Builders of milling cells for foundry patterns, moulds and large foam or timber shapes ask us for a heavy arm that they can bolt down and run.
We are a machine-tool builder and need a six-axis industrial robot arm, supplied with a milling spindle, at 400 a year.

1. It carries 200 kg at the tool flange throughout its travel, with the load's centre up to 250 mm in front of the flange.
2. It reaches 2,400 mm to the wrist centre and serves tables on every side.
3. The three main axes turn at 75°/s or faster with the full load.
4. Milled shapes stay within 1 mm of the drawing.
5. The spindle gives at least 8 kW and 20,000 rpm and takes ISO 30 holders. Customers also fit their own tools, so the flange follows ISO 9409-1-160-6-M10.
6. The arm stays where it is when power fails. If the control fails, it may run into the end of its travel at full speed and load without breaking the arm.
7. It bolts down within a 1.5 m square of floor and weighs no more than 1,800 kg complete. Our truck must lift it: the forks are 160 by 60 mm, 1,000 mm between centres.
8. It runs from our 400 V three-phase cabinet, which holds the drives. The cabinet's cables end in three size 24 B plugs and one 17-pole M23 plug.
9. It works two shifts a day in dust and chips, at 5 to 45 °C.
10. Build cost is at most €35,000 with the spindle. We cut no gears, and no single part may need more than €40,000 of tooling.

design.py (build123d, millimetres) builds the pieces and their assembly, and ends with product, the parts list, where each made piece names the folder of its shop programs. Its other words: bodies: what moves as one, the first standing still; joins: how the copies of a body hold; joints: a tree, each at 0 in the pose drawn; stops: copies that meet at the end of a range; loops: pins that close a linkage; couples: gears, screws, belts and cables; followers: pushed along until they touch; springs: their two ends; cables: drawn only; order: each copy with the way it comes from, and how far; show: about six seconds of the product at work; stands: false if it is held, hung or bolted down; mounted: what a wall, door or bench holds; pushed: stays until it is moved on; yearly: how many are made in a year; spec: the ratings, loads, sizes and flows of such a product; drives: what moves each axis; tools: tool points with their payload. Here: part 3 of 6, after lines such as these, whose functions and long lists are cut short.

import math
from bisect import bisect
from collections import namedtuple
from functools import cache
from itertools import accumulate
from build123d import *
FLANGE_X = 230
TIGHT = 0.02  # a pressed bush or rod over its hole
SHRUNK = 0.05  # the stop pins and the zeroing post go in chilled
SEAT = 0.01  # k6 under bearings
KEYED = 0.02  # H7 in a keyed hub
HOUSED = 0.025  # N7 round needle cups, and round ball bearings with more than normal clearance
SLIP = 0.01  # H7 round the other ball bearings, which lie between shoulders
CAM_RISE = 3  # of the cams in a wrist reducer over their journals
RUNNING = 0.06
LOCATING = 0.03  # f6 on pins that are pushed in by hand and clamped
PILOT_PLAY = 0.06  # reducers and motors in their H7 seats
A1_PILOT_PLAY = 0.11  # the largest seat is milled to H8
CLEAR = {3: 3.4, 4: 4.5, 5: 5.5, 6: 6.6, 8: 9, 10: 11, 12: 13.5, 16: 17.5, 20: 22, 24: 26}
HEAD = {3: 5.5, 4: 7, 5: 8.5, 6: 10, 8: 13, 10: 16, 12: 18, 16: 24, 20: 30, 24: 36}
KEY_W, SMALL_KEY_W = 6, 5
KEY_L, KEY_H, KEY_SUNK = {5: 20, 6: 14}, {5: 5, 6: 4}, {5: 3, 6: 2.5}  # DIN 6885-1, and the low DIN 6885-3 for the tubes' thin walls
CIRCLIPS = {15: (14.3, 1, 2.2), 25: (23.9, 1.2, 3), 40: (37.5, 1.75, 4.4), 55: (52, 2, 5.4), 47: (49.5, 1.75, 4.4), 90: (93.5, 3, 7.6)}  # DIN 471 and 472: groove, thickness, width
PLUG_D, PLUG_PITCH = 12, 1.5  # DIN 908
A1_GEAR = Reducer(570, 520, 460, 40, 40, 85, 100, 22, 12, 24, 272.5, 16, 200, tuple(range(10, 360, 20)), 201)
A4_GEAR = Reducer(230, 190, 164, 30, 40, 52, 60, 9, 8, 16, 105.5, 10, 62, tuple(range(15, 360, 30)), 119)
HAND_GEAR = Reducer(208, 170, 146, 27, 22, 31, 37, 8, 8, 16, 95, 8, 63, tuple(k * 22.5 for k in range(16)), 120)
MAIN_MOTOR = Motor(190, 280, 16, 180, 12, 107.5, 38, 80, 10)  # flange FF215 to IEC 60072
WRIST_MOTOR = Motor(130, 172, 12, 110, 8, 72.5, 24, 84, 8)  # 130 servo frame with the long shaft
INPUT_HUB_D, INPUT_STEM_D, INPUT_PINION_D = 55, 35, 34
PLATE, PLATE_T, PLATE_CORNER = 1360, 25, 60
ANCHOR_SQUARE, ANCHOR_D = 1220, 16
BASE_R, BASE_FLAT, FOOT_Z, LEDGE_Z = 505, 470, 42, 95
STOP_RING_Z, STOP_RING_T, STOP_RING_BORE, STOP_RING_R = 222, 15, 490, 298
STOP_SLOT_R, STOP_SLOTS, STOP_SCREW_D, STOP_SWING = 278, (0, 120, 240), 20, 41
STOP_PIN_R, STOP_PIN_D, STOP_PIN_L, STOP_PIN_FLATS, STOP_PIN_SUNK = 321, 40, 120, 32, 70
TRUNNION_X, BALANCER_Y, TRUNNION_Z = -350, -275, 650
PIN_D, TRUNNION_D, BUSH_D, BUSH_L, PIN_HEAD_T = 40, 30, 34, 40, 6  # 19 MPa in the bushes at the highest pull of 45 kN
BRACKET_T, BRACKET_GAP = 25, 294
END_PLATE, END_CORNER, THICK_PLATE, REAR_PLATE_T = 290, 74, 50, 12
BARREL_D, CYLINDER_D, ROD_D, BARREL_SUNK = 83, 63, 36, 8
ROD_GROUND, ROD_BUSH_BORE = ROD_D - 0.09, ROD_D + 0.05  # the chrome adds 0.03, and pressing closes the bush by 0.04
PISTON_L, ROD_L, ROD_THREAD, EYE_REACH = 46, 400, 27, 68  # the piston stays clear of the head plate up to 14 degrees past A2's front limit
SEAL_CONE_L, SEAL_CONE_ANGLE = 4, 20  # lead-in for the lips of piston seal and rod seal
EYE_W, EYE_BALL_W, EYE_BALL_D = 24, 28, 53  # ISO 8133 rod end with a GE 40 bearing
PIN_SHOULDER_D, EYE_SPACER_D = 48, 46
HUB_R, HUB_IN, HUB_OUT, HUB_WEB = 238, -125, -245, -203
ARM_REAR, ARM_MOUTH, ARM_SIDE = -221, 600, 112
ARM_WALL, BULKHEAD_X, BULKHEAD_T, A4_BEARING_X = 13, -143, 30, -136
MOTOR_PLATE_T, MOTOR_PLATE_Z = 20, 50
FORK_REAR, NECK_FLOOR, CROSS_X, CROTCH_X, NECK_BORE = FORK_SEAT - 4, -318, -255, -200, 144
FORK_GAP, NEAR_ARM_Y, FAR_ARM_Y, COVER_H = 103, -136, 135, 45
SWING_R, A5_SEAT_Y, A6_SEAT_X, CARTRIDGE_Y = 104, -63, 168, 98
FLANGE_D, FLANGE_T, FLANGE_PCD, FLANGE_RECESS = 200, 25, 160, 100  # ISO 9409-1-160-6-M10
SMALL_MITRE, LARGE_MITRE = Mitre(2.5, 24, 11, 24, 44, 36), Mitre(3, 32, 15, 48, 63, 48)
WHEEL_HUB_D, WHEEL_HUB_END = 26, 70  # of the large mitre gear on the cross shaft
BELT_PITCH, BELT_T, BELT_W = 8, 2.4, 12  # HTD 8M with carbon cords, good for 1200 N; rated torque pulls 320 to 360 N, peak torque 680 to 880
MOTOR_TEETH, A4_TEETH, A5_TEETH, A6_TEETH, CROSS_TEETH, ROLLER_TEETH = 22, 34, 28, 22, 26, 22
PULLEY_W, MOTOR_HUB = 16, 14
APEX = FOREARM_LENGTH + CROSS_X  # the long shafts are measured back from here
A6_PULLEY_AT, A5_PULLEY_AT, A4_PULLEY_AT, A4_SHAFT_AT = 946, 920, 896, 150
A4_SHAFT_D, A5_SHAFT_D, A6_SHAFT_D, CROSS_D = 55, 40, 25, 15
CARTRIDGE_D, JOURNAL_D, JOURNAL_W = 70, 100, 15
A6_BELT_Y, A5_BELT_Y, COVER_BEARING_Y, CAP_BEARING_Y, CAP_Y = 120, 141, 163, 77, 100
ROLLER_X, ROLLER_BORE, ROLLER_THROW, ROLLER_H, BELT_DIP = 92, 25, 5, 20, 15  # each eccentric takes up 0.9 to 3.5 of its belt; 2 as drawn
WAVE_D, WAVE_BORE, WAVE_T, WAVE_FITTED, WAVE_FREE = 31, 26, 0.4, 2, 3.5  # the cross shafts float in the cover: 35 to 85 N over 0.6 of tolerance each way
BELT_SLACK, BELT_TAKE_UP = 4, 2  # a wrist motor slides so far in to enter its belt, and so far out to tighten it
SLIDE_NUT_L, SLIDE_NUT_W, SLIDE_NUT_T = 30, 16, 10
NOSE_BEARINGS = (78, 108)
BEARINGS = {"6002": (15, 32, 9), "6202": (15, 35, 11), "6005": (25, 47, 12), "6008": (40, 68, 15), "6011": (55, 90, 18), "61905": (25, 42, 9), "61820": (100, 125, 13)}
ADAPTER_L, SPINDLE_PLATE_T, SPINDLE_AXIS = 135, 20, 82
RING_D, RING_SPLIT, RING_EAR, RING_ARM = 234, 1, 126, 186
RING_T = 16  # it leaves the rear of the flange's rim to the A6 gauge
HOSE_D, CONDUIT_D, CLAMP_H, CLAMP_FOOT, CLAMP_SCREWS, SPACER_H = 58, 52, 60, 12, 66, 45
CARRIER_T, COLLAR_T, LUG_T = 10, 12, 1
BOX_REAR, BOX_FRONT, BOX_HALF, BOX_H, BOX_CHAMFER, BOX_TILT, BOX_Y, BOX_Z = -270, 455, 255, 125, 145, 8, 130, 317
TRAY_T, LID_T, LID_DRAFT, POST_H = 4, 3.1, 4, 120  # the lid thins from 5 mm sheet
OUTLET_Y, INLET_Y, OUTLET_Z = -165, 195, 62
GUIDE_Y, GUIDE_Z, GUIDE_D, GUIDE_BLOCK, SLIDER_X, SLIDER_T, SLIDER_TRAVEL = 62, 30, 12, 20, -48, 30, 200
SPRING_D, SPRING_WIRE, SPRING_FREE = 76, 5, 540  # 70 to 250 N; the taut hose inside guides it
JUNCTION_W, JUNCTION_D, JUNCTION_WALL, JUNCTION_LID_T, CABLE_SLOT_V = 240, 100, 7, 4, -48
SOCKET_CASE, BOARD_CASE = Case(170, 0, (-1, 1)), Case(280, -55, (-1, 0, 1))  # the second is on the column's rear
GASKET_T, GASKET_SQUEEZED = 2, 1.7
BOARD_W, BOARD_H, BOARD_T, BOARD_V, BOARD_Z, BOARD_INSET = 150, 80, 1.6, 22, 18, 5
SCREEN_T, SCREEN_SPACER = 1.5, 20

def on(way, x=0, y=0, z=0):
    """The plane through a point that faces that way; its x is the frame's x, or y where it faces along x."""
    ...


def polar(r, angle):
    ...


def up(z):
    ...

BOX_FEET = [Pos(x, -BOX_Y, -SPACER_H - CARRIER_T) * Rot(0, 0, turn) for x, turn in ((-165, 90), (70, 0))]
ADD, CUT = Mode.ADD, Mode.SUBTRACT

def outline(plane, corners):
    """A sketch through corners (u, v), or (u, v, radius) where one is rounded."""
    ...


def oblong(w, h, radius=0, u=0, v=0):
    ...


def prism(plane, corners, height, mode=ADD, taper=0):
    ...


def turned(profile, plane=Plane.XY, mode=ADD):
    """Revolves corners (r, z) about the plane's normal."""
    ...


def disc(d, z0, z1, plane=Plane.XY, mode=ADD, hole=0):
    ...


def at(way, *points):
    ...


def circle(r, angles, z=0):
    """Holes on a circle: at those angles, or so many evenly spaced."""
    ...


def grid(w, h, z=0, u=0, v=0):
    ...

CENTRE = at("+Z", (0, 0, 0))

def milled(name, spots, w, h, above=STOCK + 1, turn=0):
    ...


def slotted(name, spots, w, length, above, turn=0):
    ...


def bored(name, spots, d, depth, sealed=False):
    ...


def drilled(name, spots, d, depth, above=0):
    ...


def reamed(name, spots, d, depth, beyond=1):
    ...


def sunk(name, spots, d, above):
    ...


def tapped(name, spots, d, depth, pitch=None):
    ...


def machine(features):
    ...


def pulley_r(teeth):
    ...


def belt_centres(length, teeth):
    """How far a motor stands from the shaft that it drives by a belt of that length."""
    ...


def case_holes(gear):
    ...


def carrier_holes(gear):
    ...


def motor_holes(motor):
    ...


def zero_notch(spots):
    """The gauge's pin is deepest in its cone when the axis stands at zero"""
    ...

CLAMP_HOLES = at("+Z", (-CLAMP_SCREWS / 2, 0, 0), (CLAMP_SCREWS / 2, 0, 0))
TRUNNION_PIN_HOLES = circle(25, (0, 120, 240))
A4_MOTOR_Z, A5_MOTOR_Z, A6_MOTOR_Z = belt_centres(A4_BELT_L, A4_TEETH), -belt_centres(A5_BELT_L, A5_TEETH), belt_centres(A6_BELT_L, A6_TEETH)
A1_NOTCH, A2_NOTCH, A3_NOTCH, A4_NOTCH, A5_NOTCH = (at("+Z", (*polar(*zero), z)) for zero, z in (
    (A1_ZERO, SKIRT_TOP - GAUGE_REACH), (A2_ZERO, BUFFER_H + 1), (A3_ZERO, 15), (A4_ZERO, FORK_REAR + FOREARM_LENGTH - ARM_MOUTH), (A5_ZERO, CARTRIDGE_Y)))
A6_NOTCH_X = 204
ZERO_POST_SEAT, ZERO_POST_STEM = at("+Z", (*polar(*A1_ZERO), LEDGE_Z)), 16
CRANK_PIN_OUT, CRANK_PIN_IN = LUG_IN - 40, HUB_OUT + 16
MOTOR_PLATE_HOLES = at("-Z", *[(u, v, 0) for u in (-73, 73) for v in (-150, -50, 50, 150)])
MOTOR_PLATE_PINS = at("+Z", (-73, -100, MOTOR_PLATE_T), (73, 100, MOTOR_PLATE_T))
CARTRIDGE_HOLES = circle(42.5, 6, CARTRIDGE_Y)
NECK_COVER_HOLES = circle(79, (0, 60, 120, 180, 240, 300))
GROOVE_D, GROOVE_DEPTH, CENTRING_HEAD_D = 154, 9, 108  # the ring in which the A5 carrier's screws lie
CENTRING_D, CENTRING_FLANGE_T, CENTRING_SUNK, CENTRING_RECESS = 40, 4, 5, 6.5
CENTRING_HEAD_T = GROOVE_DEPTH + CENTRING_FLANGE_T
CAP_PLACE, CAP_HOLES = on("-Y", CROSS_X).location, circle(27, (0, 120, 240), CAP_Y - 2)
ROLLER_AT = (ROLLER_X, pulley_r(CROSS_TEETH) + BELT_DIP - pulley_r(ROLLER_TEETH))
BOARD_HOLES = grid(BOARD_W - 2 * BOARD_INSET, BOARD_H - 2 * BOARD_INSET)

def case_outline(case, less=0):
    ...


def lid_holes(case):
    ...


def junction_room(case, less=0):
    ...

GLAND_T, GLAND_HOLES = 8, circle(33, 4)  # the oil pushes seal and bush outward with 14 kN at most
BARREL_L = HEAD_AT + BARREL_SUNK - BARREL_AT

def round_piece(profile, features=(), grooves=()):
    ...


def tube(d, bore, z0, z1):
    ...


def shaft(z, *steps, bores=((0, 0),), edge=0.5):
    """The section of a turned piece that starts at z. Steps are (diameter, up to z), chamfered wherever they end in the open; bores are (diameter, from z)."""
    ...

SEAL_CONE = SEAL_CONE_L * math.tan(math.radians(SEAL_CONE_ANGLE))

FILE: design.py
BARREL = [*shaft(0, (BARREL_D - RUNNING, BARREL_L))[:-2], (CYLINDER_D / 2 + SEAL_CONE, BARREL_L), (CYLINDER_D / 2, BARREL_L - SEAL_CONE_L),
          (CYLINDER_D / 2, SEAL_CONE_L), (CYLINDER_D / 2 + SEAL_CONE, 0)]


def make_cylinder_barrel():
    return round_piece(BARREL)


ROD_PITCH, ROD_NOSE, ROD_TAIL = 2, 32, 34
PISTON = shaft(0, (CYLINDER_D - 0.1, PISTON_L), bores=[(ROD_THREAD, 0), (ROD_D, ROD_TAIL)])
PISTON_GROOVES = [(55, 16, 24)]  # diameter, from, to
ROD_SHOULDER = ROD_L - ROD_NOSE
PISTON_ROD = [*shaft(0, (ROD_THREAD, ROD_TAIL), (ROD_GROUND, ROD_SHOULDER), edge=1)[:-4], (ROD_GROUND / 2, ROD_SHOULDER - SEAL_CONE_L), (ROD_GROUND / 2 - SEAL_CONE, ROD_SHOULDER),
              (ROD_THREAD / 2, ROD_SHOULDER), (ROD_THREAD / 2, ROD_L - 1), (ROD_THREAD / 2 - 1, ROD_L), (0, ROD_L), (0, 0)]
ROD_GROOVES = [(24, ROD_TAIL - 5, ROD_TAIL), (24, ROD_L - ROD_NOSE, ROD_L - ROD_NOSE + 5), (ROD_D - 4, ROD_TAIL + 4, ROD_TAIL + 7.5)]  # two reliefs, and the O-ring that shuts the thread
WIPER_D, WIPER_W = 44, 4
GLAND_PLATE = shaft(0, (90, GLAND_T), bores=[(ROD_D + 2, 0), (WIPER_D, GLAND_T - WIPER_W)])
GLAND_PLATE_FEATURES = [drilled("screws", GLAND_HOLES.out(GLAND_T), CLEAR[6], GLAND_T + 1)]
TRUNNION_L = BRACKET_T + (BRACKET_GAP - END_PLATE) / 2 + BUSH_L - 0.5
TRUNNION_PIN = shaft(-TRUNNION_L, (TRUNNION_D - RUNNING, 0), (70, PIN_HEAD_T), edge=1)

TRUNNION_PIN_FEATURES = [drilled("screws", TRUNNION_PIN_HOLES.out(PIN_HEAD_T), CLEAR[6], PIN_HEAD_T + 1), tapped("puller", CENTRE.out(PIN_HEAD_T), 8, 14),
                         drilled("grease way", CENTRE.out(PIN_HEAD_T), 5.5, PIN_HEAD_T + TRUNNION_L + 1)]  # its nipple sits in the puller thread
# A screw through the crank pin draws its shoulder, the rod eye's ball and a spacer onto the hub with 45 kN, so only the greased sphere turns
CRANK_PIN_L, EYE_SPACER_L = CRANK_PIN_IN - CRANK_PIN_OUT, HUB_OUT - BALANCER_Y - EYE_BALL_W / 2
CRANK_PIN_SEATS = (PIN_D - LOCATING, PIN_SHOULDER_D - LOCATING)
CRANK_PIN = shaft(-CRANK_PIN_L, (CRANK_PIN_SEATS[0], CRANK_PIN_OUT - BALANCER_Y + EYE_BALL_W / 2), (CRANK_PIN_SEATS[1], 0), bores=[(CLEAR[12], 0)], edge=1)
CRANK_PIN_FEATURES = [tapped("puller", circle(16, 2), 6, 14)]
STOP_PIN = shaft(0, (STOP_PIN_D + SHRUNK, STOP_PIN_L), edge=1)
STOP_PIN_FEATURES = [milled("flat", at(way, (0, 0, STOP_PIN_SUNK + 38)).out(STOP_PIN_FLATS / 2), 50, 72, 5) for way in ("+X", "-X")]  # to pass between reducer and band
ZERO_POST_H = A1_NOTCH.points[0][2] - LEDGE_Z
ZERO_POST, ZERO_POST_FEATURES = shaft(-30, (ZERO_POST_STEM + SHRUNK, 0), (24, ZERO_POST_H)), [zero_notch(CENTRE.out(ZERO_POST_H))]


def make_piston():
    return round_piece(PISTON, grooves=PISTON_GROOVES)


def make_piston_rod():
    return round_piece(PISTON_ROD, grooves=ROD_GROOVES)


def make_gland_plate():
    return round_piece(GLAND_PLATE, GLAND_PLATE_FEATURES)


@cache
def make_trunnion_pin():
    return round_piece(TRUNNION_PIN, TRUNNION_PIN_FEATURES)


def make_crank_pin():
    return round_piece(CRANK_PIN, CRANK_PIN_FEATURES)


@cache
def make_stop_pin():
    return round_piece(STOP_PIN, STOP_PIN_FEATURES)


def make_zeroing_post():
    return round_piece(ZERO_POST, ZERO_POST_FEATURES)


# ================================================================ Wrist drive train
MOTOR_PLATE_OUTLINE = oblong(176, 450, 52)
BELT_TRAVEL = BELT_SLACK + BELT_TAKE_UP
MOTOR_SLOTS = [Pos(0, z - MOTOR_PLATE_Z - math.copysign((BELT_SLACK - BELT_TAKE_UP) / 2, z)) for z in (A4_MOTOR_Z, A5_MOTOR_Z, A6_MOTOR_Z)]
MOTOR_SCREW_SLOTS, NUT_FLOOR = motor_holes(WRIST_MOTOR).behind().under(*MOTOR_SLOTS), MOTOR_PLATE_T - SLIDE_NUT_T - 0.3
MOTOR_PLATE_FEATURES = [  # the forearm's rear wall laps over the pockets, so the nuts stay in them
    milled("nut pockets", MOTOR_SCREW_SLOTS.out(NUT_FLOOR), SLIDE_NUT_L + 0.6, SLIDE_NUT_W + BELT_TRAVEL + 0.6, SLIDE_NUT_T + 1)._replace(d=11),
    slotted("motor screw slots", MOTOR_SCREW_SLOTS.out(-0.5), CLEAR[8], CLEAR[8] + BELT_TRAVEL, NUT_FLOOR + 1)]
MOTOR_PLATE_DRILLING = [drilled("screws", MOTOR_PLATE_HOLES, CLEAR[8], MOTOR_PLATE_T + 1),
                        reamed("dowels", MOTOR_PLATE_PINS, 6, MOTOR_PLATE_T + 1)]


def motor_plate_blank():
    with BuildPart() as part:
        prism(Plane.XY, MOTOR_PLATE_OUTLINE, MOTOR_PLATE_T)
        with BuildSketch(*MOTOR_SLOTS):
            SlotCenterToCenter(BELT_TRAVEL, WRIST_MOTOR.pilot_d + 1, rotation=90)
        extrude(amount=MOTOR_PLATE_T, mode=CUT)
    return part.part


def make_motor_plate():
    with BuildPart() as part:
        add(motor_plate_blank())
        machine(MOTOR_PLATE_FEATURES + MOTOR_PLATE_DRILLING)
    return part.part


def key_width(d):
    return SMALL_KEY_W if d < 17 else KEY_W


def keyseats(*seats):
    """Closed seats for parallel keys, each (shaft diameter, z of its middle), on the shaft's +x side."""
    return [slotted("keyseat", at("+X", (d / 2 - KEY_SUNK[w := key_width(d)], 0, z)), w, KEY_L[w], KEY_SUNK[w] + 0.5) for d, z in seats]


def clip_groove(d, face, side):
    """The groove of a circlip that lies against a hub's face, above it (1) or below it (-1)."""
    groove, thickness, _ = CIRCLIPS[d]
    return (groove, *sorted((face, face + side * (thickness + 0.1))))


# Every wheel is keyed, and most lie between a circlip and a bearing. The mitre gears' hubs are ground to their mounting distance.
A4_SHAFT_END, A5_SHAFT_END, A6_SHAFT_END = A4_PULLEY_AT + PULLEY_W + 5, A5_PULLEY_AT + PULLEY_W - 0.5, A6_PULLEY_AT + PULLEY_W + 3
SMALL_KEY, LARGE_KEY, SMALL_TIP = (SMALL_MITRE.front + SMALL_MITRE.back) / 2, LARGE_MITRE.back - KEY_L[KEY_W] / 2, SMALL_MITRE.front - 3
SMALL_GEAR_CLIP = clip_groove(A6_SHAFT_D, SMALL_MITRE.front, -1)
A5_BODY_D = A5_SHAFT_D - 0.03  # it slides through the front bearing, up to its seat
A4_SHAFT = shaft(A4_SHAFT_AT, (A4_SHAFT_D + SEAT, A4_SHAFT_END), bores=[(46, 0), (47 - HOUSED, A4_SHAFT_END - 21)])
A5_BORES = [(32 - HOUSED, 0), (31, LARGE_MITRE.front + 22)]
TAIL_BEARING_AT = A5_PULLEY_AT + PULLEY_W  # a sealed ball bearing in the A5 pulley carries the A6 shaft; its shim is chosen for 0.05 to 0.1 of end play
A5_SHAFT = shaft(LARGE_MITRE.front, (A5_SHAFT_D + SEAT, LARGE_MITRE.back + BEARINGS["6008"][2]), (A5_BODY_D, A5_SHAFT_END), bores=A5_BORES)
A6_SHAFT = shaft(SMALL_TIP, (A6_SHAFT_D + SEAT, A6_SHAFT_END), bores=[(17, 0)])  # as a tube it whirls at 4900 rpm, and runs at 3700
A4_SHAFT_KEYS = keyseats((A4_SHAFT_D, A4_SHAFT_AT + 12), (A4_SHAFT_D, A4_PULLEY_AT + PULLEY_W / 2))
A5_SHAFT_KEYS = keyseats((A5_SHAFT_D, LARGE_KEY), (A5_SHAFT_D, A5_PULLEY_AT + KEY_L[KEY_W] / 2 + 0.3))
A6_SHAFT_KEYS = keyseats((A6_SHAFT_D, SMALL_KEY), (A6_SHAFT_D, A6_PULLEY_AT + PULLEY_W / 2))
A4_SHAFT_CLIPS = [clip_groove(A4_SHAFT_D, APEX - A4_BEARING_X - BEARINGS["6011"][2], -1), clip_groove(A4_SHAFT_D, A4_PULLEY_AT + PULLEY_W, 1)]
A5_SHAFT_CLIPS = [clip_groove(A5_SHAFT_D, A5_PULLEY_AT, -1)]
A6_SHAFT_CLIPS = [SMALL_GEAR_CLIP, clip_groove(A6_SHAFT_D, A6_PULLEY_AT + PULLEY_W, 1)]
CROSS_SHAFT_END = CAP_BEARING_Y + BEARINGS["6202"][2]
CROSS_SHAFT = shaft(-COVER_BEARING_Y - BEARINGS["6002"][2] + 1, (CROSS_D + SEAT, CROSS_SHAFT_END))
CROSS_SHAFT_KEYS = keyseats((CROSS_D, (LARGE_MITRE.front + WHEEL_HUB_END) / 2), (CROSS_D, -(A5_BELT_Y + COVER_BEARING_Y) / 2))
CROSS_SHAFT_CLIPS = [clip_groove(CROSS_D, LARGE_MITRE.front, -1), clip_groove(CROSS_D, -A5_BELT_Y, 1)]
SLEEVE_END = A6_BELT_Y + PULLEY_W + 3
SLEEVE = shaft(SMALL_TIP, (A6_SHAFT_D + SEAT, SLEEVE_END), bores=[(CROSS_D + 1, 0), (21, SLEEVE_END - 3)])
SLEEVE_KEYS = keyseats((A6_SHAFT_D, SMALL_KEY), (A6_SHAFT_D, A6_BELT_Y + PULLEY_W / 4))
SLEEVE_CLIPS = [SMALL_GEAR_CLIP, clip_groove(A6_SHAFT_D, A6_BELT_Y + PULLEY_W, 1)]
NOSE_SHAFT = shaft(SMALL_TIP, (A6_SHAFT_D + SEAT, NOSE_BEARINGS[0] + 12), (31, NOSE_BEARINGS[1]), (A6_SHAFT_D + SEAT, 132), (CROSS_D + SEAT, 175))
NOSE_SHAFT_KEYS = keyseats((A6_SHAFT_D, SMALL_KEY), (CROSS_D, 159))
CARTRIDGE_TOP = CARTRIDGE_Y + JOURNAL_W
CARTRIDGE_BEARINGS = (SMALL_MITRE.back, CARTRIDGE_TOP - 12)
CARTRIDGE = shaft(SMALL_MITRE.back, (CARTRIDGE_D - PILOT_PLAY / 2, CARTRIDGE_Y), (JOURNAL_D + SEAT, CARTRIDGE_TOP),
                  bores=[(47 + SLIP, 0), (42, CARTRIDGE_BEARINGS[0] + 12), (47 + SLIP, CARTRIDGE_BEARINGS[1])])
CARTRIDGE_FEATURES = [drilled("screws", CARTRIDGE_HOLES.out(JOURNAL_W), CLEAR[6], JOURNAL_W + 1)]
BEARING_CAP = shaft(CROSS_SHAFT_END, (35 - PILOT_PLAY, CAP_Y - 2), (70, CAP_Y + 5), bores=[(29, 0), (0, CROSS_SHAFT_END + 1)])
BEARING_CAP_FEATURES = [drilled("screws", CAP_HOLES.out(7), CLEAR[4], 8)]
NECK_COVER_T = 8
NECK_COVER_SECTION = shaft(-12, (NECK_BORE - PILOT_PLAY, 0), (170, NECK_COVER_T), bores=[(NECK_BORE - 12, 0), (0, -3)])
A5_BUFFERS = circle(58, (90, 270), NECK_COVER_T)
NECK_COVER_FEATURES = [drilled("screws", NECK_COVER_HOLES.out(NECK_COVER_T), CLEAR[5], NECK_COVER_T + 1), tapped("buffers", A5_BUFFERS, 6, NECK_COVER_T + 5)]
CARTRIDGE_GROOVE, CAP_GROOVE, NECK_COVER_GROOVE = (CARTRIDGE_D - 4, 86, 89.4), (31.8, 91, 93.7), (NECK_BORE - 4, -9, -5.6)  # for O-rings
CENTRING_L = A5_SEAT_Y - HAND_GEAR.carrier - NEAR_ARM_Y
CENTRING_PLUG = shaft(-CENTRING_L - CENTRING_SUNK, (CENTRING_D - LOCATING, -CENTRING_HEAD_T), (GROOVE_D - 2, -GROOVE_DEPTH), (CENTRING_HEAD_D, 0))
CENTRING_PLUG_FEATURES = [drilled("carrier screws", circle(HAND_GEAR.out_r, HAND_GEAR.out_angles, -GROOVE_DEPTH), CLEAR[8], CENTRING_FLANGE_T + 1),
                          tapped("jacking screws", circle(HAND_GEAR.out_r, [HAND_GEAR.out_angles[1] / 2 + turn for turn in (0, 180)], -GROOVE_DEPTH), 5, CENTRING_FLANGE_T + 2)]


def make_a4_shaft():
    return round_piece(A4_SHAFT, A4_SHAFT_KEYS, A4_SHAFT_CLIPS)


def make_a5_shaft():
    return round_piece(A5_SHAFT, A5_SHAFT_KEYS, A5_SHAFT_CLIPS)


def make_a6_shaft():
    return round_piece(A6_SHAFT, A6_SHAFT_KEYS, A6_SHAFT_CLIPS)


@cache
def make_cross_shaft():
    return round_piece(CROSS_SHAFT, CROSS_SHAFT_KEYS, CROSS_SHAFT_CLIPS)


@cache
def make_sleeve():
    return round_piece(SLEEVE, SLEEVE_KEYS, SLEEVE_CLIPS)


def make_nose_shaft():
    return round_piece(NOSE_SHAFT, NOSE_SHAFT_KEYS, [SMALL_GEAR_CLIP])


@cache
def make_cartridge():
    return round_piece(CARTRIDGE, CARTRIDGE_FEATURES, [CARTRIDGE_GROOVE])


def make_bearing_cap():
    return round_piece(BEARING_CAP, BEARING_CAP_FEATURES, [CAP_GROOVE])


def make_neck_cover():
    return round_piece(NECK_COVER_SECTION, NECK_COVER_FEATURES, [NECK_COVER_GROOVE])


def make_centring_plug():
    """It passes the fork's cheek and centres the A5 carrier in line with the pitch bearing. The carrier's screws clamp its flange; two M5 jack it out."""
    return round_piece(CENTRING_PLUG, CENTRING_PLUG_FEATURES)


# ================================================================ Tool flange, spindle adapter and hose ring
TOOL_FLANGE = shaft(-FLANGE_T - 5, (FLANGE_D, 0), bores=[(HAND_GEAR.carrier_d, 0), (0, -FLANGE_T), (FLANGE_RECESS, -8)], edge=1)
A6_CARRIER_HEADS = carrier_holes(HAND_GEAR).under(on("+Z", z=A6_SEAT_X - FLANGE_X).location).out(16)
TOOL_HOLES, TOOL_PIN = circle(FLANGE_PCD / 2, 6), circle(FLANGE_PCD / 2, [0])
TOOL_FLANGE_FEATURES = [sunk("carrier screw pockets", A6_CARRIER_HEADS, 14, FLANGE_T - 16), drilled("carrier screws", A6_CARRIER_HEADS, CLEAR[8], 16.5),
                        reamed("tool pin", TOOL_PIN, 10, 12)]
TOOL_FLANGE_DRILLING = [tapped("tool screws", TOOL_HOLES, 10, FLANGE_T + 9), zero_notch(at("+X", (FLANGE_D / 2, 0, A6_NOTCH_X - FLANGE_X)))]
ADAPTER_DISC_T, ADAPTER_NECK_D = 25, 120
ADAPTER_HUB = shaft(-6, (FLANGE_RECESS - RUNNING / 2, 0), (210, ADAPTER_DISC_T), (ADAPTER_NECK_D - RUNNING, ADAPTER_L + 3), edge=1)
ADAPTER_HOLES = circle(42, 4)
ADAPTER_HUB_FEATURES = [drilled("tool screws", TOOL_HOLES.behind(), CLEAR[10], ADAPTER_DISC_T + 1), reamed("tool pin", TOOL_PIN.behind(), 10, 13),
                        tapped("plate screws", ADAPTER_HOLES.out(ADAPTER_L + 3), 10, 27)]
SPINDLE_PLATE_OUTLINE = oblong(176, 240, 6)
SPINDLE_HOLES = at("+Z", *[(u, v, SPINDLE_PLATE_T) for u in (-76, 76) for v in (-100, -35, 30, 95)])
SPINDLE_PLATE_FEATURES = [sunk("screw pockets", ADAPTER_HOLES.out(9), 18, SPINDLE_PLATE_T - 9), sunk("screws", ADAPTER_HOLES.out(-0.5), CLEAR[10], 10),
                          tapped("spindle screws", SPINDLE_HOLES, 8, 15), bored("adapter pilot", CENTRE.behind(), ADAPTER_NECK_D, 3)]


def make_tool_flange():
    return round_piece(TOOL_FLANGE, TOOL_FLANGE_FEATURES + TOOL_FLANGE_DRILLING)


def make_adapter_hub():
    return round_piece(ADAPTER_HUB, ADAPTER_HUB_FEATURES)


def make_spindle_plate():
    with BuildPart() as part:
        prism(Plane.XY, SPINDLE_PLATE_OUTLINE, SPINDLE_PLATE_T)
        machine(SPINDLE_PLATE_FEATURES)
    return part.part


RING_PLACE = up(-RING_T - 0.5)
EAR_H = 22
RING_HEADS = at("-Y", *[(side * RING_EAR, -EAR_H, RING_T / 2) for side in (-1, 1)])
HOLDER_SEAT = at("+Y", (0, RING_ARM, RING_T / 2))
HOLDER_PIN = at("+Z", (13, 0, 0))
RING_CAP_FEATURES = [drilled("clamp screws", RING_HEADS, CLEAR[8], EAR_H)]
RING_ARM_FEATURES = [tapped("clamp screws", RING_HEADS.out(-EAR_H - RING_SPLIT), 8, EAR_H + 2), tapped("holder screw", HOLDER_SEAT, 10, 24),
                     reamed("holder dowel", HOLDER_PIN.under(*HOLDER_SEAT.places()), 6, 11, 0)]


def ring_half(side, features, arm=()):
    with BuildPart() as part:
        disc(RING_D, 0, RING_T)
        prism(Plane.XY, oblong(2 * RING_EAR + 22, 2 * EAR_H, 3), RING_T)
        if arm:
            prism(Plane.XY, arm, RING_T)
        disc(FLANGE_D, 0, RING_T, mode=CUT)
        prism(Plane.XY, oblong(2 * RING_D, RING_D, 0, 0, side * (RING_SPLIT - RING_D / 2)), RING_T, CUT)
        machine(features)
    return part.part


def make_hose_ring_arm():
    return ring_half(1, RING_ARM_FEATURES, [(60, 90), (22, 140, 40), (20, RING_ARM), (-20, RING_ARM), (-22, 140, 40), (-60, 90)])


def make_hose_ring_cap():
    return ring_half(-1, RING_CAP_FEATURES)


# ================================================================ Hose retractor
SPACER_OUTLINE = oblong(90, 36, 5)
SPACER_FEATURES = [drilled("screws", CLAMP_HOLES.out(SPACER_H), CLEAR[8], SPACER_H + 0.5)]
POSTS = at("+Z", (-70, 15, 0), (405, -225, 0), (405, 15, 0), (405, 228, 0), (170, 15, 0))  # clear of the hose's loop at full pull
GUIDE_XS = (SLIDER_X - GUIDE_BLOCK / 2, SLIDER_X + SLIDER_T + SLIDER_TRAVEL + GUIDE_BLOCK / 2)
GUIDE_BLOCKS = at("+Z", *[(x, OUTLET_Y + side * GUIDE_Y, 0) for x in GUIDE_XS for side in (-1, 1)])
GUIDE_SUNK = 13.5
GUIDE_L = SLIDER_T + SLIDER_TRAVEL + 2 * GUIDE_SUNK
CARRIER_HOLES = at("+Z", (-150, 130, 0), (270, 130, 0), (270, -60, 0))
CARRIER_FEATURES = [tapped("tray screws", CARRIER_HOLES.out(CARRIER_T), 6, CARRIER_T + 3)]
TRAY_FOOT_HOLES = CLAMP_HOLES.out(SPACER_H + CARRIER_T).under(*BOX_FEET)
TRAY_HALF, TRAY_BEND, OUTLET_D, INLET_D = BOX_HALF - 6, 5, 75, 40  # M75 and M40 gland threads
TRAY_FLAT_END = BOX_FRONT - TRAY_T - TRAY_BEND
TRAY_WALL = [(-TRAY_HALF, TRAY_T + TRAY_BEND), (TRAY_HALF, TRAY_T + TRAY_BEND), (TRAY_HALF - 7, BOX_H - 3, 14), (7 - TRAY_HALF, BOX_H - 3, 14)]
TRAY_HOLES = [(POSTS, CLEAR[6]), (GUIDE_BLOCKS, CLEAR[6]), (TRAY_FOOT_HOLES, CLEAR[8]), (CARRIER_HOLES, CLEAR[6])]
BUSH_HOLES = ((OUTLET_Y, OUTLET_D + 0.5), (INLET_Y, INLET_D + 0.5))
LID_FEATURES = [drilled("screws", POSTS.out(TRAY_T + POST_H + LID_T), 7, LID_T + 2)]


def box_plan(inset, front, radius):
    rear, half, cut = BOX_REAR + inset, BOX_HALF - inset, BOX_CHAMFER - inset * (2 - math.sqrt(2))
    return [(front, -half), (front, half), (rear + cut, half, radius), (rear, half - cut, radius), (rear, cut - half, radius), (rear + cut, -half, radius)]


@cache
def make_spacer_block():
    with BuildPart() as part:
        prism(Plane.XY, SPACER_OUTLINE, SPACER_H)
        machine(SPACER_FEATURES)
    return part.part


def carrier_blank():
    """The frame under the tray that takes a hand's force from the box's corners to its two feet"""
    with BuildPart() as part:
        prism(Plane.XY, oblong(490, 338, 25, 55, -9), CARRIER_T)
        prism(Plane.XY, oblong(350, 175, 25, 65, 12), CARRIER_T, CUT)
        for spots, d in ((TRAY_FOOT_HOLES.points, CLEAR[8]), (GUIDE_BLOCKS.points[1::2], 14)):
            with Locations(*spots):
                Hole(d / 2)
    return part.part


def make_retractor_carrier():
    with BuildPart() as part:
        add(carrier_blank())
        machine(CARRIER_FEATURES)
    return part.part


def make_retractor_tray():
    wall = on("+X", BOX_FRONT - TRAY_T)
    with BuildPart() as part:
        prism(Plane.XY, box_plan(BOX_HALF - TRAY_HALF, TRAY_FLAT_END, 30), TRAY_T)
        revolve(outline(on("+X", TRAY_FLAT_END), oblong(2 * TRAY_HALF, TRAY_T, 0, 0, TRAY_T / 2)), Axis((TRAY_FLAT_END, 0, TRAY_T + TRAY_BEND), (0, -1, 0)), 90)
        prism(wall, TRAY_WALL, TRAY_T)
        for y, d in BUSH_HOLES:
            disc(d, -TRAY_T, 0, on("+X", BOX_FRONT, y, OUTLET_Z), CUT)
        for spots, d in TRAY_HOLES:
            with Locations(*spots.points):
                Hole(d / 2)
    return part.part


def lid_form(out, front, below=0):
    """The lid's inside, or with out = its wall the outside."""
    lean = math.tan(math.radians(LID_DRAFT))
    with BuildPart() as part:
        loft([outline(on("+Z", z=z), box_plan(LID_T - out + z * lean, front, 34 + out - z * lean)) for z in (-below, TRAY_T + POST_H + out)], ruled=True)
        fillet([e for e in part.faces().sort_by(Axis.Z)[-1].edges() if e.center().X < front - 1], 12 + out)
    return part.part


def make_retractor_lid():
    with BuildPart() as part:
        add(lid_form(LID_T, BOX_FRONT + 4))
        add(lid_form(0, BOX_FRONT + 20, 10), mode=CUT)
        machine(LID_FEATURES)
    return part.part


SLIDER_OUTLINE = [(-76, -46, 4), (76, -46, 4), (76, -16, 8), (30, 46, 20), (-30, 46, 20), (-76, -16, 8)]
COLLAR_HOLES = circle(38, (0, 180)).behind()
SLIDER_FEATURES = [bored("hose", CENTRE.out(SLIDER_T), HOSE_D + 1, SLIDER_T + 0.5), tapped("collar screws", COLLAR_HOLES, 5, 16),
                   drilled("guide rods", at("+Z", *[(side * GUIDE_Y, GUIDE_Z - OUTLET_Z, SLIDER_T) for side in (-1, 1)]), GUIDE_D + 0.3, SLIDER_T + 0.5)]
GUIDE_BLOCK_OUTLINE = oblong(24, 40, 3, 0, TRAY_T + 20 - GUIDE_Z)
GUIDE_BLOCK_FEATURES = [reamed("guide rod", CENTRE.out(GUIDE_BLOCK), GUIDE_D, GUIDE_SUNK - 0.7)]
GUIDE_BLOCK_DRILLING = [tapped("screw", at("-Y", (0, TRAY_T - GUIDE_Z, GUIDE_BLOCK / 2)), 6, 14)]


def make_hose_slider():
    with BuildPart() as part:
        prism(Plane.XY, SLIDER_OUTLINE, SLIDER_T)
        machine(SLIDER_FEATURES)
    return part.part


@cache
def make_guide_block():
    with BuildPart() as part:
        prism(Plane.XY, GUIDE_BLOCK_OUTLINE, GUIDE_BLOCK)
        machine(GUIDE_BLOCK_FEATURES + GUIDE_BLOCK_DRILLING)
    return part.part


LOCK_NUT_T, BUSH_PITCH = 7, 1.5
SPRING_FITTED = BOX_FRONT - TRAY_T - LOCK_NUT_T - SLIDER_X - SLIDER_T


def make_hose_spring():
    return round_piece(tube(SPRING_D, SPRING_D - 2 * SPRING_WIRE, 0, SPRING_FITTED))


# ================================================================ Box lids and resolver board
POWER_SOCKETS = [Pos(u, 0, JUNCTION_LID_T) * Rot(0, 0, 90) for u in (-80, -20, 40)]  # main motors, wrist motors and brakes, tool; each coded for its own plug
TERMINALS_H, TERMINAL_GRIP = 46, 2.5
# Where each cable passes the entry seal of its box: across, up, diameter
SOCKET_ENTRY = {"motors": (-48, 0, 22), "wrist": (-18, 0, 16), "tool": (22, 0, 16), "data": (50, 0, 9)}
BOARD_ENTRY = {"motors": (50, 0, 22), "wrist": (28, -8, 16), "data": (33, 10, 9), "arm": (-49, 0, 22), "A1": (10, -7, 14), "A2": (-12, -7, 14),
               0: (-30, 10, 8), 1: (-19, 10, 8), **{axis: (9 * axis - 27, 10, 6) for axis in range(2, 6)}}
DATA_SOCKET = Pos(90, -30, JUNCTION_LID_T)
SOCKET_HOLES, DATA_SOCKET_HOLES = grid(130, 32), grid(28, 28)  # Han 24 B bulkhead housing; M23 flange socket
SOCKET_LID_FEATURES = [tapped("power socket screws", SOCKET_HOLES.under(*POWER_SOCKETS), 4, JUNCTION_LID_T + 2),
                       tapped("data socket screws", DATA_SOCKET_HOLES.under(DATA_SOCKET), 4, JUNCTION_LID_T + 2)]


def box_lid(case, thickness, opening=None):
    with BuildPart() as part:
        prism(Plane.XY, case_outline(case), thickness)
        if opening:
            prism(Plane.XY, opening, thickness, CUT)
        with Locations(*lid_holes(case).points):
            Hole(CLEAR[5] / 2)
    return part.part


def make_board_lid():
    return box_lid(BOARD_CASE, JUNCTION_LID_T)


def make_lid_gasket():
    return box_lid(SOCKET_CASE, GASKET_T, junction_room(SOCKET_CASE))


def make_board_gasket():
    return box_lid(BOARD_CASE, GASKET_T, junction_room(BOARD_CASE))


def make_board_screen():
    """Earthed by its screws, it shields the board from the motor terminals"""
    with BuildPart() as part:
        prism(Plane.XY, oblong(BOARD_W, BOARD_H, 5), SCREEN_T)
        with Locations(*BOARD_HOLES.points):
            Hole(CLEAR[3] / 2)
    return part.part


def socket_lid_blank():
    with BuildPart() as part:
        add(box_lid(SOCKET_CASE, JUNCTION_LID_T))
        for place in POWER_SOCKETS:
            prism(Plane(place), oblong(112, 35, 3), -JUNCTION_LID_T, CUT)
        disc(23, -JUNCTION_LID_T, 0, Plane(DATA_SOCKET), CUT)
    return part.part


def make_socket_lid():
    with BuildPart() as part:
        add(socket_lid_blank())
        machine(SOCKET_LID_FEATURES)
    return part.part


def make_resolver_board():
    with BuildPart() as part:
        prism(Plane.XY, oblong(BOARD_W, BOARD_H), BOARD_T)
        with Locations(*BOARD_HOLES.points):
            Hole(1.6)
    return part.part


# ================================================================ Bought: cycloidal reducers
CASE_RING_Z, CASE_CORD, FACE_CORD = -14, 4, 3  # O-rings; the three main reducers run in oil, the wrist's are sealed in grease beside the oil of the mitre gears
SET_SCREW, SET_SCREW_L, GEAR_SET_Z, PULLEY_SET_Z = 6, 8, 30, -9


def keyed_bore(bore, z0, z1, motor_key=0):
    top = bore / 2 + (3.3 if motor_key else KEY_H[key_width(bore)] - KEY_SUNK[key_width(bore)] + 0.2)
    disc(bore + KEYED, z0, z1, mode=CUT)
    prism(on("+Z", z=z0), oblong(top, motor_key or key_width(bore), 0, top / 2), z1 - z0, CUT)


def race(gear):
    """A reducer's inside: radius of the case's bore, height of a main bearing, and where the two discs lie."""
    bearing = min(gear.wall - 2, 18)
    return gear.body_d / 2 - gear.wall, bearing, -gear.pilot + bearing + 6, gear.carrier - 2 * gear.out_screw - bearing - 4


def crank_places(gear):
    return [Pos(*polar(0.4 * race(gear)[0], a)) for a in (30, 150, 270)] if gear.wall > 20 else []


def post_places(gear):
    """The posts that join the carrier's halves through the discs, and their diameter."""
    r = race(gear)[0]
    return ([Pos(*polar(0.6 * r, a)) for a in (90, 210, 330)], 0.4 * r) if crank_places(gear) else ([Pos(*polar(0.66 * r, a)) for a in range(0, 360, 45)], 0.2 * r)


def eccentric_d(gear):
    return {A4_GEAR: 68, HAND_GEAR: 32}.get(gear, INPUT_HUB_D)


def case_ring_bore(gear):
    return gear.body_d - 6


def face_ring_bores(gear):
    """Of the O-rings in the carrier's face: inside its screws, or to both sides of them where their heads lie in oil."""
    return {A4_GEAR: (87, 145), HAND_GEAR: ()}.get(gear, (2 * (gear.out_r - gear.out_screw) + 1,))


def thread_depth(gear):
    return 2 * gear.out_screw


@cache
def make_reducer_case(gear):
    r, bearing, low, high = race(gear)
    play = A1_PILOT_PLAY if gear is A1_GEAR else PILOT_PLAY
    with BuildPart() as part:
        turned(shaft(-gear.pilot, (gear.body_d - play, 0), (gear.flange_d, gear.flange), (gear.body_d, gear.case), bores=[(2 * r, 0)], edge=1))
        with BuildSketch(on("+Z", z=low)):
            with PolarLocations(r, 40, 4.5):
                Circle(gear.wall / 4)
        extrude(amount=high - low)
        for z0, z1 in ((low - 2, low - 0.2), (high + 0.2, high + 2)):  # shoulders of the main bearings
            disc(2 * r + 2, z0, z1, hole=2 * r - bearing)
        disc(gear.flange_d, CASE_RING_Z - 2.7, CASE_RING_Z + 2.7, mode=CUT, hole=case_ring_bore(gear))
        with Locations(*case_holes(gear).points):
            Hole(CLEAR[gear.screw] / 2)
    return part.part


@cache
def make_reducer_carrier(gear):
    r, bearing, low, high = race(gear)
    posts, post_d = post_places(gear)
    journal = 2 * (r - bearing) - RUNNING
    with BuildPart() as part:
        turned(shaft(0.5 - gear.pilot, (journal + bearing, low - bearing - 2.1), (journal, low - 0.1)))
        turned(shaft(high + 0.1, (journal, high + bearing + 2.1), (gear.carrier_d - PILOT_PLAY, gear.carrier)))
        for place in posts:
            disc(post_d, low - 1, high + 1, Plane(place))
        disc(eccentric_d(gear) + 0.2, -gear.pilot, gear.carrier, mode=CUT)
        for place in crank_places(gear):
            disc(30.1, -gear.pilot, gear.carrier, Plane(place), CUT)
            disc(2 * place.position.length - INPUT_PINION_D + 4, gear.carrier - 20, gear.carrier - 4.5, Plane(place), CUT)
        for bore in face_ring_bores(gear):
            disc(bore + 7, gear.carrier - 2.3, gear.carrier, mode=CUT, hole=bore - 1)
        if gear is HAND_GEAR:
            disc(CENTRING_D, gear.carrier - CENTRING_RECESS, gear.carrier, mode=CUT)
        with Locations(*carrier_holes(gear).points):
            Hole(gear.out_screw / 2, thread_depth(gear))
    return part.part


@cache
def make_reducer_disc(gear, phase):
    r, _, low, high = race(gear)
    posts, post_d = post_places(gear)
    with BuildPart() as part:
        with BuildSketch():
            Circle(r - gear.wall / 4 - 0.3)
            with PolarLocations(r, 39, phase):
                Circle(gear.wall / 2, mode=CUT)
            Circle(eccentric_d(gear) / 2 + (0.1 if crank_places(gear) else CAM_RISE + 0.1), mode=CUT)
            for places, d in ((posts, post_d + 5), (crank_places(gear), 40.1)):
                for place in places:
                    with Locations(place):
                        Circle(d / 2, mode=CUT)
        extrude(amount=(high - low) / 2)
    return part.part


@cache
def make_main_bearing(gear):
    r, bearing, _, _ = race(gear)
    return round_piece(tube(2 * r, 2 * (r - bearing), 0, bearing))


@cache
def make_reducer_seal(gear):
    bore, squeeze = 2 * race(gear)[0], 0.16
    return round_piece(tube(bore, gear.carrier_d - squeeze * (bore - gear.carrier_d), gear.case - 8, gear.case - 1))


@cache
def make_crankshaft(gear):
    _, _, low, high = race(gear)
    wheel = 2 * crank_places(gear)[0].position.length - INPUT_PINION_D - 1.2
    return round_piece(shaft(5 - gear.pilot, (30, low), (40, high), (30, gear.carrier - 19), (wheel, gear.carrier - 5)))

def make_input_gear(gear, standoff):
    tip = standoff + gear.carrier - 4
    with BuildPart() as part:
        turned(shaft(5, (INPUT_HUB_D, MAIN_MOTOR.shaft + 6), (INPUT_STEM_D, tip - 20), (INPUT_PINION_D, tip), edge=1))
        keyed_bore(MAIN_MOTOR.shaft_d, 5, MAIN_MOTOR.shaft, MAIN_MOTOR.key)
        disc(SET_SCREW, 0, INPUT_HUB_D, on("-X", z=GEAR_SET_Z), CUT)
    return part.part


@cache
def make_eccentric(gear):
    """Its cams lie between the halves of the carrier, so the keyed shaft slides in and out."""
    with BuildPart() as part:
        disc(eccentric_d(gear), -gear.pilot, gear.carrier - CENTRING_RECESS - 1)
        disc(eccentric_d(gear) + 2 * CAM_RISE, *race(gear)[2:])
        if gear is A4_GEAR:
            keyed_bore(A4_SHAFT_D, -gear.pilot, APEX - A4_SHAFT_AT - ARM_MOUTH)
            disc(A5_SHAFT_D + 4, -gear.pilot, gear.carrier, mode=CUT)
        else:
            keyed_bore(CROSS_D, -gear.pilot, CROSS_SHAFT_END + A5_SEAT_Y)
    return part.part


# ================================================================ Bought: servomotors and spindle
PLUG_REACH, PLUG_SPREAD = 38, 18


def motor_plug(motor, side):
    return motor.square / 2 + PLUG_REACH, side * PLUG_SPREAD, 55 - motor.length


@cache
def make_motor_case(motor):
    half, notch = motor.square / 2, motor.screw_r / math.sqrt(2) - 1.2 * motor.screw
    corner = [(half, notch - 6, 3), (notch, notch, 6), (notch - 6, half, 3)]
    cross = [(a * u, b * v, r) for a, b in ((1, 1), (-1, 1), (-1, -1), (1, -1)) for u, v, r in corner[::a * b]]
    with BuildPart() as part:
        prism(on("+Z", z=-motor.flange), oblong(motor.square, motor.square, 14), motor.flange)
        prism(on("+Z", z=22 - motor.length), cross, motor.length - 22 - motor.flange)
        turned(shaft(-motor.length, (0.72 * motor.square, 0), (motor.pilot_d - PILOT_PLAY, 4), edge=1))
        for seam in (0.2, 0.62):
            with BuildSketch(on("+Z", z=-seam * motor.length)):
                Rectangle(motor.square + 2, motor.square + 2)
                Rectangle(motor.square - 3, motor.square - 3, mode=CUT)
            extrude(amount=2, mode=CUT)
        for side, d in ((1, 30), (-1, 24)):
            turned(shaft(-PLUG_REACH - 5, (d + 4, -26), (d, 0)), on("+X", *motor_plug(motor, side)))
        disc(0.72 * motor.square, 26 - motor.length, -24, mode=CUT)
        disc(motor.shaft_d + 2 + RUNNING, 12 - motor.length, 4, mode=CUT)
        with Locations(*motor_holes(motor).points):
            Hole(CLEAR[motor.screw] / 2, motor.flange)
    return part.part


@cache
def make_motor_rotor(motor):
    with BuildPart() as part:
        turned(shaft(12.1 - motor.length, (motor.shaft_d + 2, -0.56 * motor.length), (0.44 * motor.square, -30), (motor.shaft_d + 2, 5), (motor.shaft_d + SEAT, motor.shaft)))
        prism(on("+X", motor.shaft_d / 2 - 3, 0, motor.shaft / 2 + 4), oblong(motor.key, motor.shaft - 14, 2), 6)
    return part.part


@cache
def make_motor_ring(motor, which):
    """Stator winding, holding brake or resolver inside the case."""
    bore, z0, z1 = {"winding": (0.44 * motor.square + 2, -0.58 * motor.length, -24),
                    "brake": (motor.shaft_d + 3, -0.74 * motor.length, -0.62 * motor.length),
                    "resolver": (motor.shaft_d + 3, 26 - motor.length, 42 - motor.length)}[which]
    return round_piece(tube(0.72 * motor.square, bore, z0, z1))


SPINDLE_LOW, SPINDLE_HIGH, SPINDLE_LUG = -136, 172, 17
SPINDLE_CAP_H, SPINDLE_DOME_R = 48, 150


def make_spindle_body():
    with BuildPart() as part:
        prism(on("+Z", z=SPINDLE_LOW), [(-70, -64), (56, -64), (70, -50), (70, 50), (56, 64), (-70, 64)], SPINDLE_HIGH - SPINDLE_LOW)
        prism(on("+Z", z=SPINDLE_LOW), oblong(SPINDLE_LUG, 172, 2, SPINDLE_LUG / 2 - SPINDLE_AXIS), SPINDLE_HIGH - SPINDLE_LOW)
        turned(shaft(-190, (70, -182), (100, SPINDLE_LOW), edge=2))
        disc(45 + RUNNING, -190, 160, mode=CUT)
        for u, v, _ in SPINDLE_HOLES.points:
            disc(CLEAR[8], 0, SPINDLE_LUG, on("+X", -SPINDLE_AXIS, u, v), CUT)
    return part.part


def make_spindle_cap():
    with BuildPart() as part:
        prism(on("+Z", z=SPINDLE_HIGH), oblong(138, 126, 30), SPINDLE_CAP_H + 1)
        with Locations((0, 0, SPINDLE_HIGH + SPINDLE_CAP_H - SPINDLE_DOME_R)):
            Sphere(SPINDLE_DOME_R, rotation=(90, 0, 0), mode=Mode.INTERSECT)
        prism(on("+X", 70, 0, 108), oblong(60, 72, 8), 42)
        prism(on("+X", 70, 0, 160), oblong(24, 50, 4), 4)
        prism(on("+Z", 62, 0, SPINDLE_HIGH), oblong(20, 20), 10)
        disc(26, 140, 164, on("+Z", 92))
    return part.part


def make_spindle_vent():
    with BuildPart() as part:
        prism(on("+X", 70, 0, SPINDLE_LOW + 28), oblong(56, 34, 3), 3)
        with BuildSketch(on("+X", 71, 0, SPINDLE_LOW + 28)):
            with GridLocations(0, 7, 1, 4):
                SlotOverall(46, 3)
        extrude(amount=2, mode=CUT)
    return part.part


SPINDLE_NOSE = -194
STEEP_TAPER = [(31.75 / 2, SPINDLE_NOSE), (31.75 / 2 - 7, SPINDLE_NOSE + 48)]  # ISO 30, 7:24
DRAW_BOLT = (SPINDLE_NOSE + 48, SPINDLE_NOSE + 68)


def make_spindle_shaft():
    return round_piece([(0, DRAW_BOLT[1] + 4), (6, DRAW_BOLT[1] + 4), (6, DRAW_BOLT[0]), *STEEP_TAPER[::-1], (22.5, SPINDLE_NOSE), (22.5, 159.9), (0, 159.9)])


def make_tool_holder():
    """With its ER 25 nut."""
    with BuildPart() as part:
        turned([(6, -238), (21, -238, 1.5), (21, -216, 1.5), (16, -216), (16, -206), (23, -206, 1), (23, SPINDLE_NOSE - 2), (STEEP_TAPER[0][0], SPINDLE_NOSE - 2), *STEEP_TAPER,
                *((6, z) for z in DRAW_BOLT), (0, DRAW_BOLT[1]), (0, -204), (6, -204)])
        with BuildSketch(on("+Z", z=-238)):
            with PolarLocations(21, 6):
                Rectangle(6, 6)
        extrude(amount=12, mode=CUT)
    return part.part


# ================================================================ Bought: gears, belts, bearings, seals
def half_tooth(module, teeth, r, backlash):
    """Half the angle that an involute tooth spans at radius r, in radians."""
    base = module * teeth / 2 * math.cos(math.radians(20))
    involute = lambda angle: math.tan(angle) - angle
    return (math.pi / 2 - backlash / module) / teeth + involute(math.radians(20)) - involute(math.acos(min(base / r, 1)))


@cache
def make_mitre_gear(gear, bore, hub_d=None, hub_end=None):
    """A stock mitre gear with its apex at the origin; tooth flanks in facets"""
    pitch_r = gear.module * gear.teeth / 2
    cone, lean = pitch_r * math.sqrt(2), math.sqrt(0.5)
    toe, root = 1 - gear.width / cone, 1.2 * gear.module
    spot = lambda f, h: (f * (pitch_r + h * lean), f * (pitch_r - h * lean))
    flank = [(h, (cone + h) * half_tooth(gear.module, 2 * cone / gear.module, cone + h, 0.15)) for h in (-root - 0.5, -0.5 * gear.module, 0.2 * gear.module, gear.module)]
    ends = [Wire.make_polygon([(spot(f, h)[0], f * w * side, spot(f, h)[1]) for side in (1, -1) for h, w in flank[::side]]) for f in (toe + 0.002, 0.998)]
    tooth = Solid.make_loft(ends, ruled=True)
    heel, hub_r, end = spot(1, -root - 4), (hub_d or gear.hub_d) / 2, hub_end or gear.back
    with BuildPart() as part:
        turned([(0, gear.front), (spot(toe, -root - 2)[0], gear.front), spot(toe, -root - 2), spot(toe, -root), spot(1, -root), heel,
                (heel[0] - 3, gear.back - 3), (hub_r, gear.back - 3), (hub_r, end), (0, end)], Plane.XY.rotated((0, 0, 180 / gear.teeth)))
        with PolarLocations(0, gear.teeth):
            add(tooth)
        keyed_bore(bore, 0, end)
    return part.part


def toothed_rim(teeth):
    with BuildSketch() as sketch:
        Circle(pulley_r(teeth))
        with PolarLocations(pulley_r(teeth) - 0.9, teeth):
            Circle(2.7, mode=CUT)
    extrude(sketch.sketch, PULLEY_W)


@cache
def make_pulley(teeth, bore, hub=0):
    with BuildPart() as part:
        toothed_rim(teeth)
        for z in (0, PULLEY_W - 1):  # flanges keep the belt on
            disc(2 * pulley_r(teeth) + 8, z, z + 1)
        if hub:
            disc(bore + 6, -hub, 0)
        keyed_bore(bore, -hub, PULLEY_W)
    return part.part


def make_a5_pulley():
    """Its hub is bored for the tail bearing."""
    _, outside, width = BEARINGS["61905"]
    with BuildPart() as part:
        add(make_pulley(A5_TEETH, A5_SHAFT_D))
        turned(shaft(PULLEY_W - 1, (outside + 12, PULLEY_W + width), bores=[(outside - TIGHT, 0)]))
        keyed_bore(A5_SHAFT_D, 0, PULLEY_W)
    return part.part


@cache
def make_motor_pulley():
    """Its end is coned to enter the belt, which the other pulley's flanges guide."""
    r = pulley_r(MOTOR_TEETH)
    with BuildPart() as part:
        toothed_rim(MOTOR_TEETH)
        turned([(r - 4, PULLEY_W), (r + 1, PULLEY_W - 2.4), (r + 1, PULLEY_W)], mode=CUT)
        disc(WRIST_MOTOR.shaft_d + 16, -MOTOR_HUB, 0)
        keyed_bore(WRIST_MOTOR.shaft_d, -MOTOR_HUB, PULLEY_W, WRIST_MOTOR.key)
        disc(SET_SCREW, 0, WRIST_MOTOR.shaft_d, on("-X", z=PULLEY_SET_Z), CUT)
    return part.part


def belt(*wheels):
    """Its back, lying on the tips of wheels (x, y, teeth) that follow each other anticlockwise; its teeth are left off"""
    leaves = [math.degrees(math.atan2(b[1] - a[1], b[0] - a[0]) - math.acos((pulley_r(a[2]) - pulley_r(b[2])) / math.dist(a[:2], b[:2])))
              for a, b in zip(wheels, wheels[1:] + wheels[:1])]
    wraps = [(meet, meet + (leave - meet) % 360 / 2, leave) for meet, leave in zip(leaves[-1:] + leaves, leaves)]
    with BuildPart() as part:
        for more, mode in ((BELT_T, ADD), (0.02, CUT)):
            arcs = [[Vector(x, y) + polar(pulley_r(teeth) + more, angle) for angle in wrap] for (x, y, teeth), wrap in zip(wheels, wraps)]
            with BuildSketch(on("+Z", z=(PULLEY_W - BELT_W) / 2)):
                with BuildLine():
                    for arc, following in zip(arcs, arcs[1:] + arcs[:1]):
                        ThreePointArc(*arc)
                        Line(arc[-1], following[0])
                make_face()
            extrude(amount=BELT_W, dir=(0, 0, 1), mode=mode)
    return part.part


def make_motor_belt(length, teeth):
    return belt((0, 0, MOTOR_TEETH), (belt_centres(length, teeth), 0, teeth))


@cache
def make_cross_belt():
    return belt((0, 0, CROSS_TEETH), (-CROSS_X, 0, CROSS_TEETH), (*ROLLER_AT, ROLLER_TEETH))


@cache
def make_tension_roller():
    with BuildPart() as part:
        toothed_rim(ROLLER_TEETH)
        Hole(ROLLER_BORE / 2)
    return part.part


@cache
def make_roller_eccentric():
    with BuildPart() as part:
        turned(shaft(0, (ROLLER_BORE + 6, 2), (ROLLER_BORE - RUNNING, PULLEY_W + 2.2), (ROLLER_BORE + 6, ROLLER_H), edge=0.2))
        with Locations((ROLLER_THROW, 0)):
            Hole(4.1)
        disc(4, ROLLER_H - 6, ROLLER_H, on("+Z", -7), CUT)  # for the pin spanner
    return part.part


@cache
def make_bearing_ring(name, ring):
    """The balls are drawn as a rib of the outer ring, which runs in the inner ring's groove"""
    bore, outside, width = BEARINGS[name]
    track = bore + 0.32 * (outside - bore)
    if ring == "inner":
        return round_piece(tube(track, bore, 0, width), [], [(track - 2, width / 3 - 0.05, 2 * width / 3 + 0.05)])
    half = [(track / 2 - 0.97, width / 3), (track / 2 + 0.03, width / 3), (track / 2 + 0.03, 0.3), (outside / 2 - 2.5, 0.3), (outside / 2 - 2.5, 0), (outside / 2, 0)]
    return round_piece(half + [(r, width - z) for r, z in half[::-1]])


@cache
def make_ring(bore, outside, width):
    """A needle bearing, plain bush, seal or washer."""
    return round_piece(tube(outside, bore, 0, width))


@cache
def make_wave_washer():
    """Its three waves are drawn as one bow"""
    half, rise = WAVE_D / 2 + 0.1, WAVE_FITTED + 0.2 - WAVE_T
    with BuildPart() as part:
        with BuildSketch(Plane.XZ):
            with BuildLine():
                for z in (0, WAVE_T):
                    ThreePointArc((-half, z), (0, z + rise), (half, z))
                for x in (-half, half):
                    Line((x, 0), (x, WAVE_T))
            make_face()
        extrude(amount=half, both=True)
        disc(WAVE_D, -1, WAVE_FREE, mode=Mode.INTERSECT, hole=WAVE_BORE)
    return part.part


@cache
def make_circlip(d):
    """It narrows toward its gap; without its eyes"""
    groove, thickness, width = CIRCLIPS[d]
    side = 1 if groove < d else -1
    (bore, bore_x), (rim, rim_x) = [(groove, 0), (groove + side * 1.6 * width, side * 0.2 * width)][::side]
    with BuildPart() as part:
        disc(rim, 0, thickness, on("+Z", rim_x))
        disc(bore, 0, thickness, on("+Z", bore_x), CUT)
        prism(Plane.XY, oblong(d, width, 0, -d / 2), thickness, CUT)
    return part.part


@cache
def make_o_ring(bore, cord):
    with BuildPart() as part:
        Torus((bore + cord) / 2, cord / 2)
    return part.part


@cache
def make_key(width):
    with BuildPart() as part:
        with BuildSketch():
            SlotOverall(KEY_L[width], width, rotation=90)
        extrude(amount=KEY_H[width])
    return part.part


# ================================================================ Bought: fasteners and fittings
def hex_socket(across, top, depth):
    with BuildSketch(on("+Z", z=top)) as sketch:
        RegularPolygon(across / 2, 6, major_radius=False)
    return extrude(sketch.sketch, -depth, mode=CUT)


def hexagon(across, z0, z1):
    prism(on("+Z", z=z0), [polar(across / math.sqrt(3), a) for a in range(0, 360, 60)], z1 - z0)


@cache
def make_screw(d, length, standard="ISO4762"):
    with BuildPart() as part:
        shank = [(0, -length), (d / 2 - 0.5, -length), (d / 2, 0.5 - length), (d / 2, 0)]
        if standard == "ISO4762":
            turned([*shank, (HEAD[d] / 2, 0), (HEAD[d] / 2, 0.9 * d), (HEAD[d] / 2 - 0.09 * d, d), (0, d)])
            hex_socket({3: 2.5, 4: 3, 5: 4, 6: 5}.get(d, d - 2), d, 0.55 * d)
        elif standard == "ISO7380":
            turned([*shank, (0.875 * d, 0), (0.875 * d, 0.15 * d), (0.4 * d, 0.55 * d), (0, 0.55 * d)])
            hex_socket(d - 2, 0.55 * d, 0.35 * d)
        elif standard == "ISO10642":
            turned([*shank[:-1], (d / 2, -0.62 * d), (1.12 * d, 0), (0, 0)])
            hex_socket(d - 2, 0, 0.4 * d)
        else:
            turned([*shank, (0, 0)])
            hexagon(HEAD[d], 0, 0.625 * d)
    return part.part


@cache
def make_pin(d, length):
    return round_piece(shaft(0, (d, length), edge=d / 12))


@cache
def make_set_screw():
    with BuildPart() as part:
        turned(shaft(-SET_SCREW_L, (SET_SCREW, 0)))
        hex_socket(3, 0, 3.5)
    return part.part


def make_shoulder_screw():
    with BuildPart() as part:
        turned(shaft(-22, (16, 0), (STOP_SCREW_D, STOP_RING_T + 1), (30, STOP_RING_T + 15)))
        hex_socket(10, STOP_RING_T + 15, 8)
    return part.part


@cache
def make_stud(d, length):
    return round_piece(shaft(-length, (d, 0)))


@cache
def make_nut(d):
    height = {8: 6.8, 12: 10.8}[d]
    with BuildPart() as part:
        hexagon(HEAD[d], 0, height)
        disc(d, 0, height, mode=CUT)
    return part.part


@cache
def make_anchor():
    """Stud, washer and nut; the part that is bonded into the floor is left off"""
    with BuildPart() as part:
        turned(shaft(-PLATE_T, (ANCHOR_D, 0), (50, 4), (ANCHOR_D, 62)))
        hexagon(24, 4, 18)
    return part.part


@cache
def make_oil_plug():
    with BuildPart() as part:
        turned(shaft(-10, (PLUG_D, 0), (17, 3.5)))
        hex_socket(6, 3.5, 6)
    return part.part
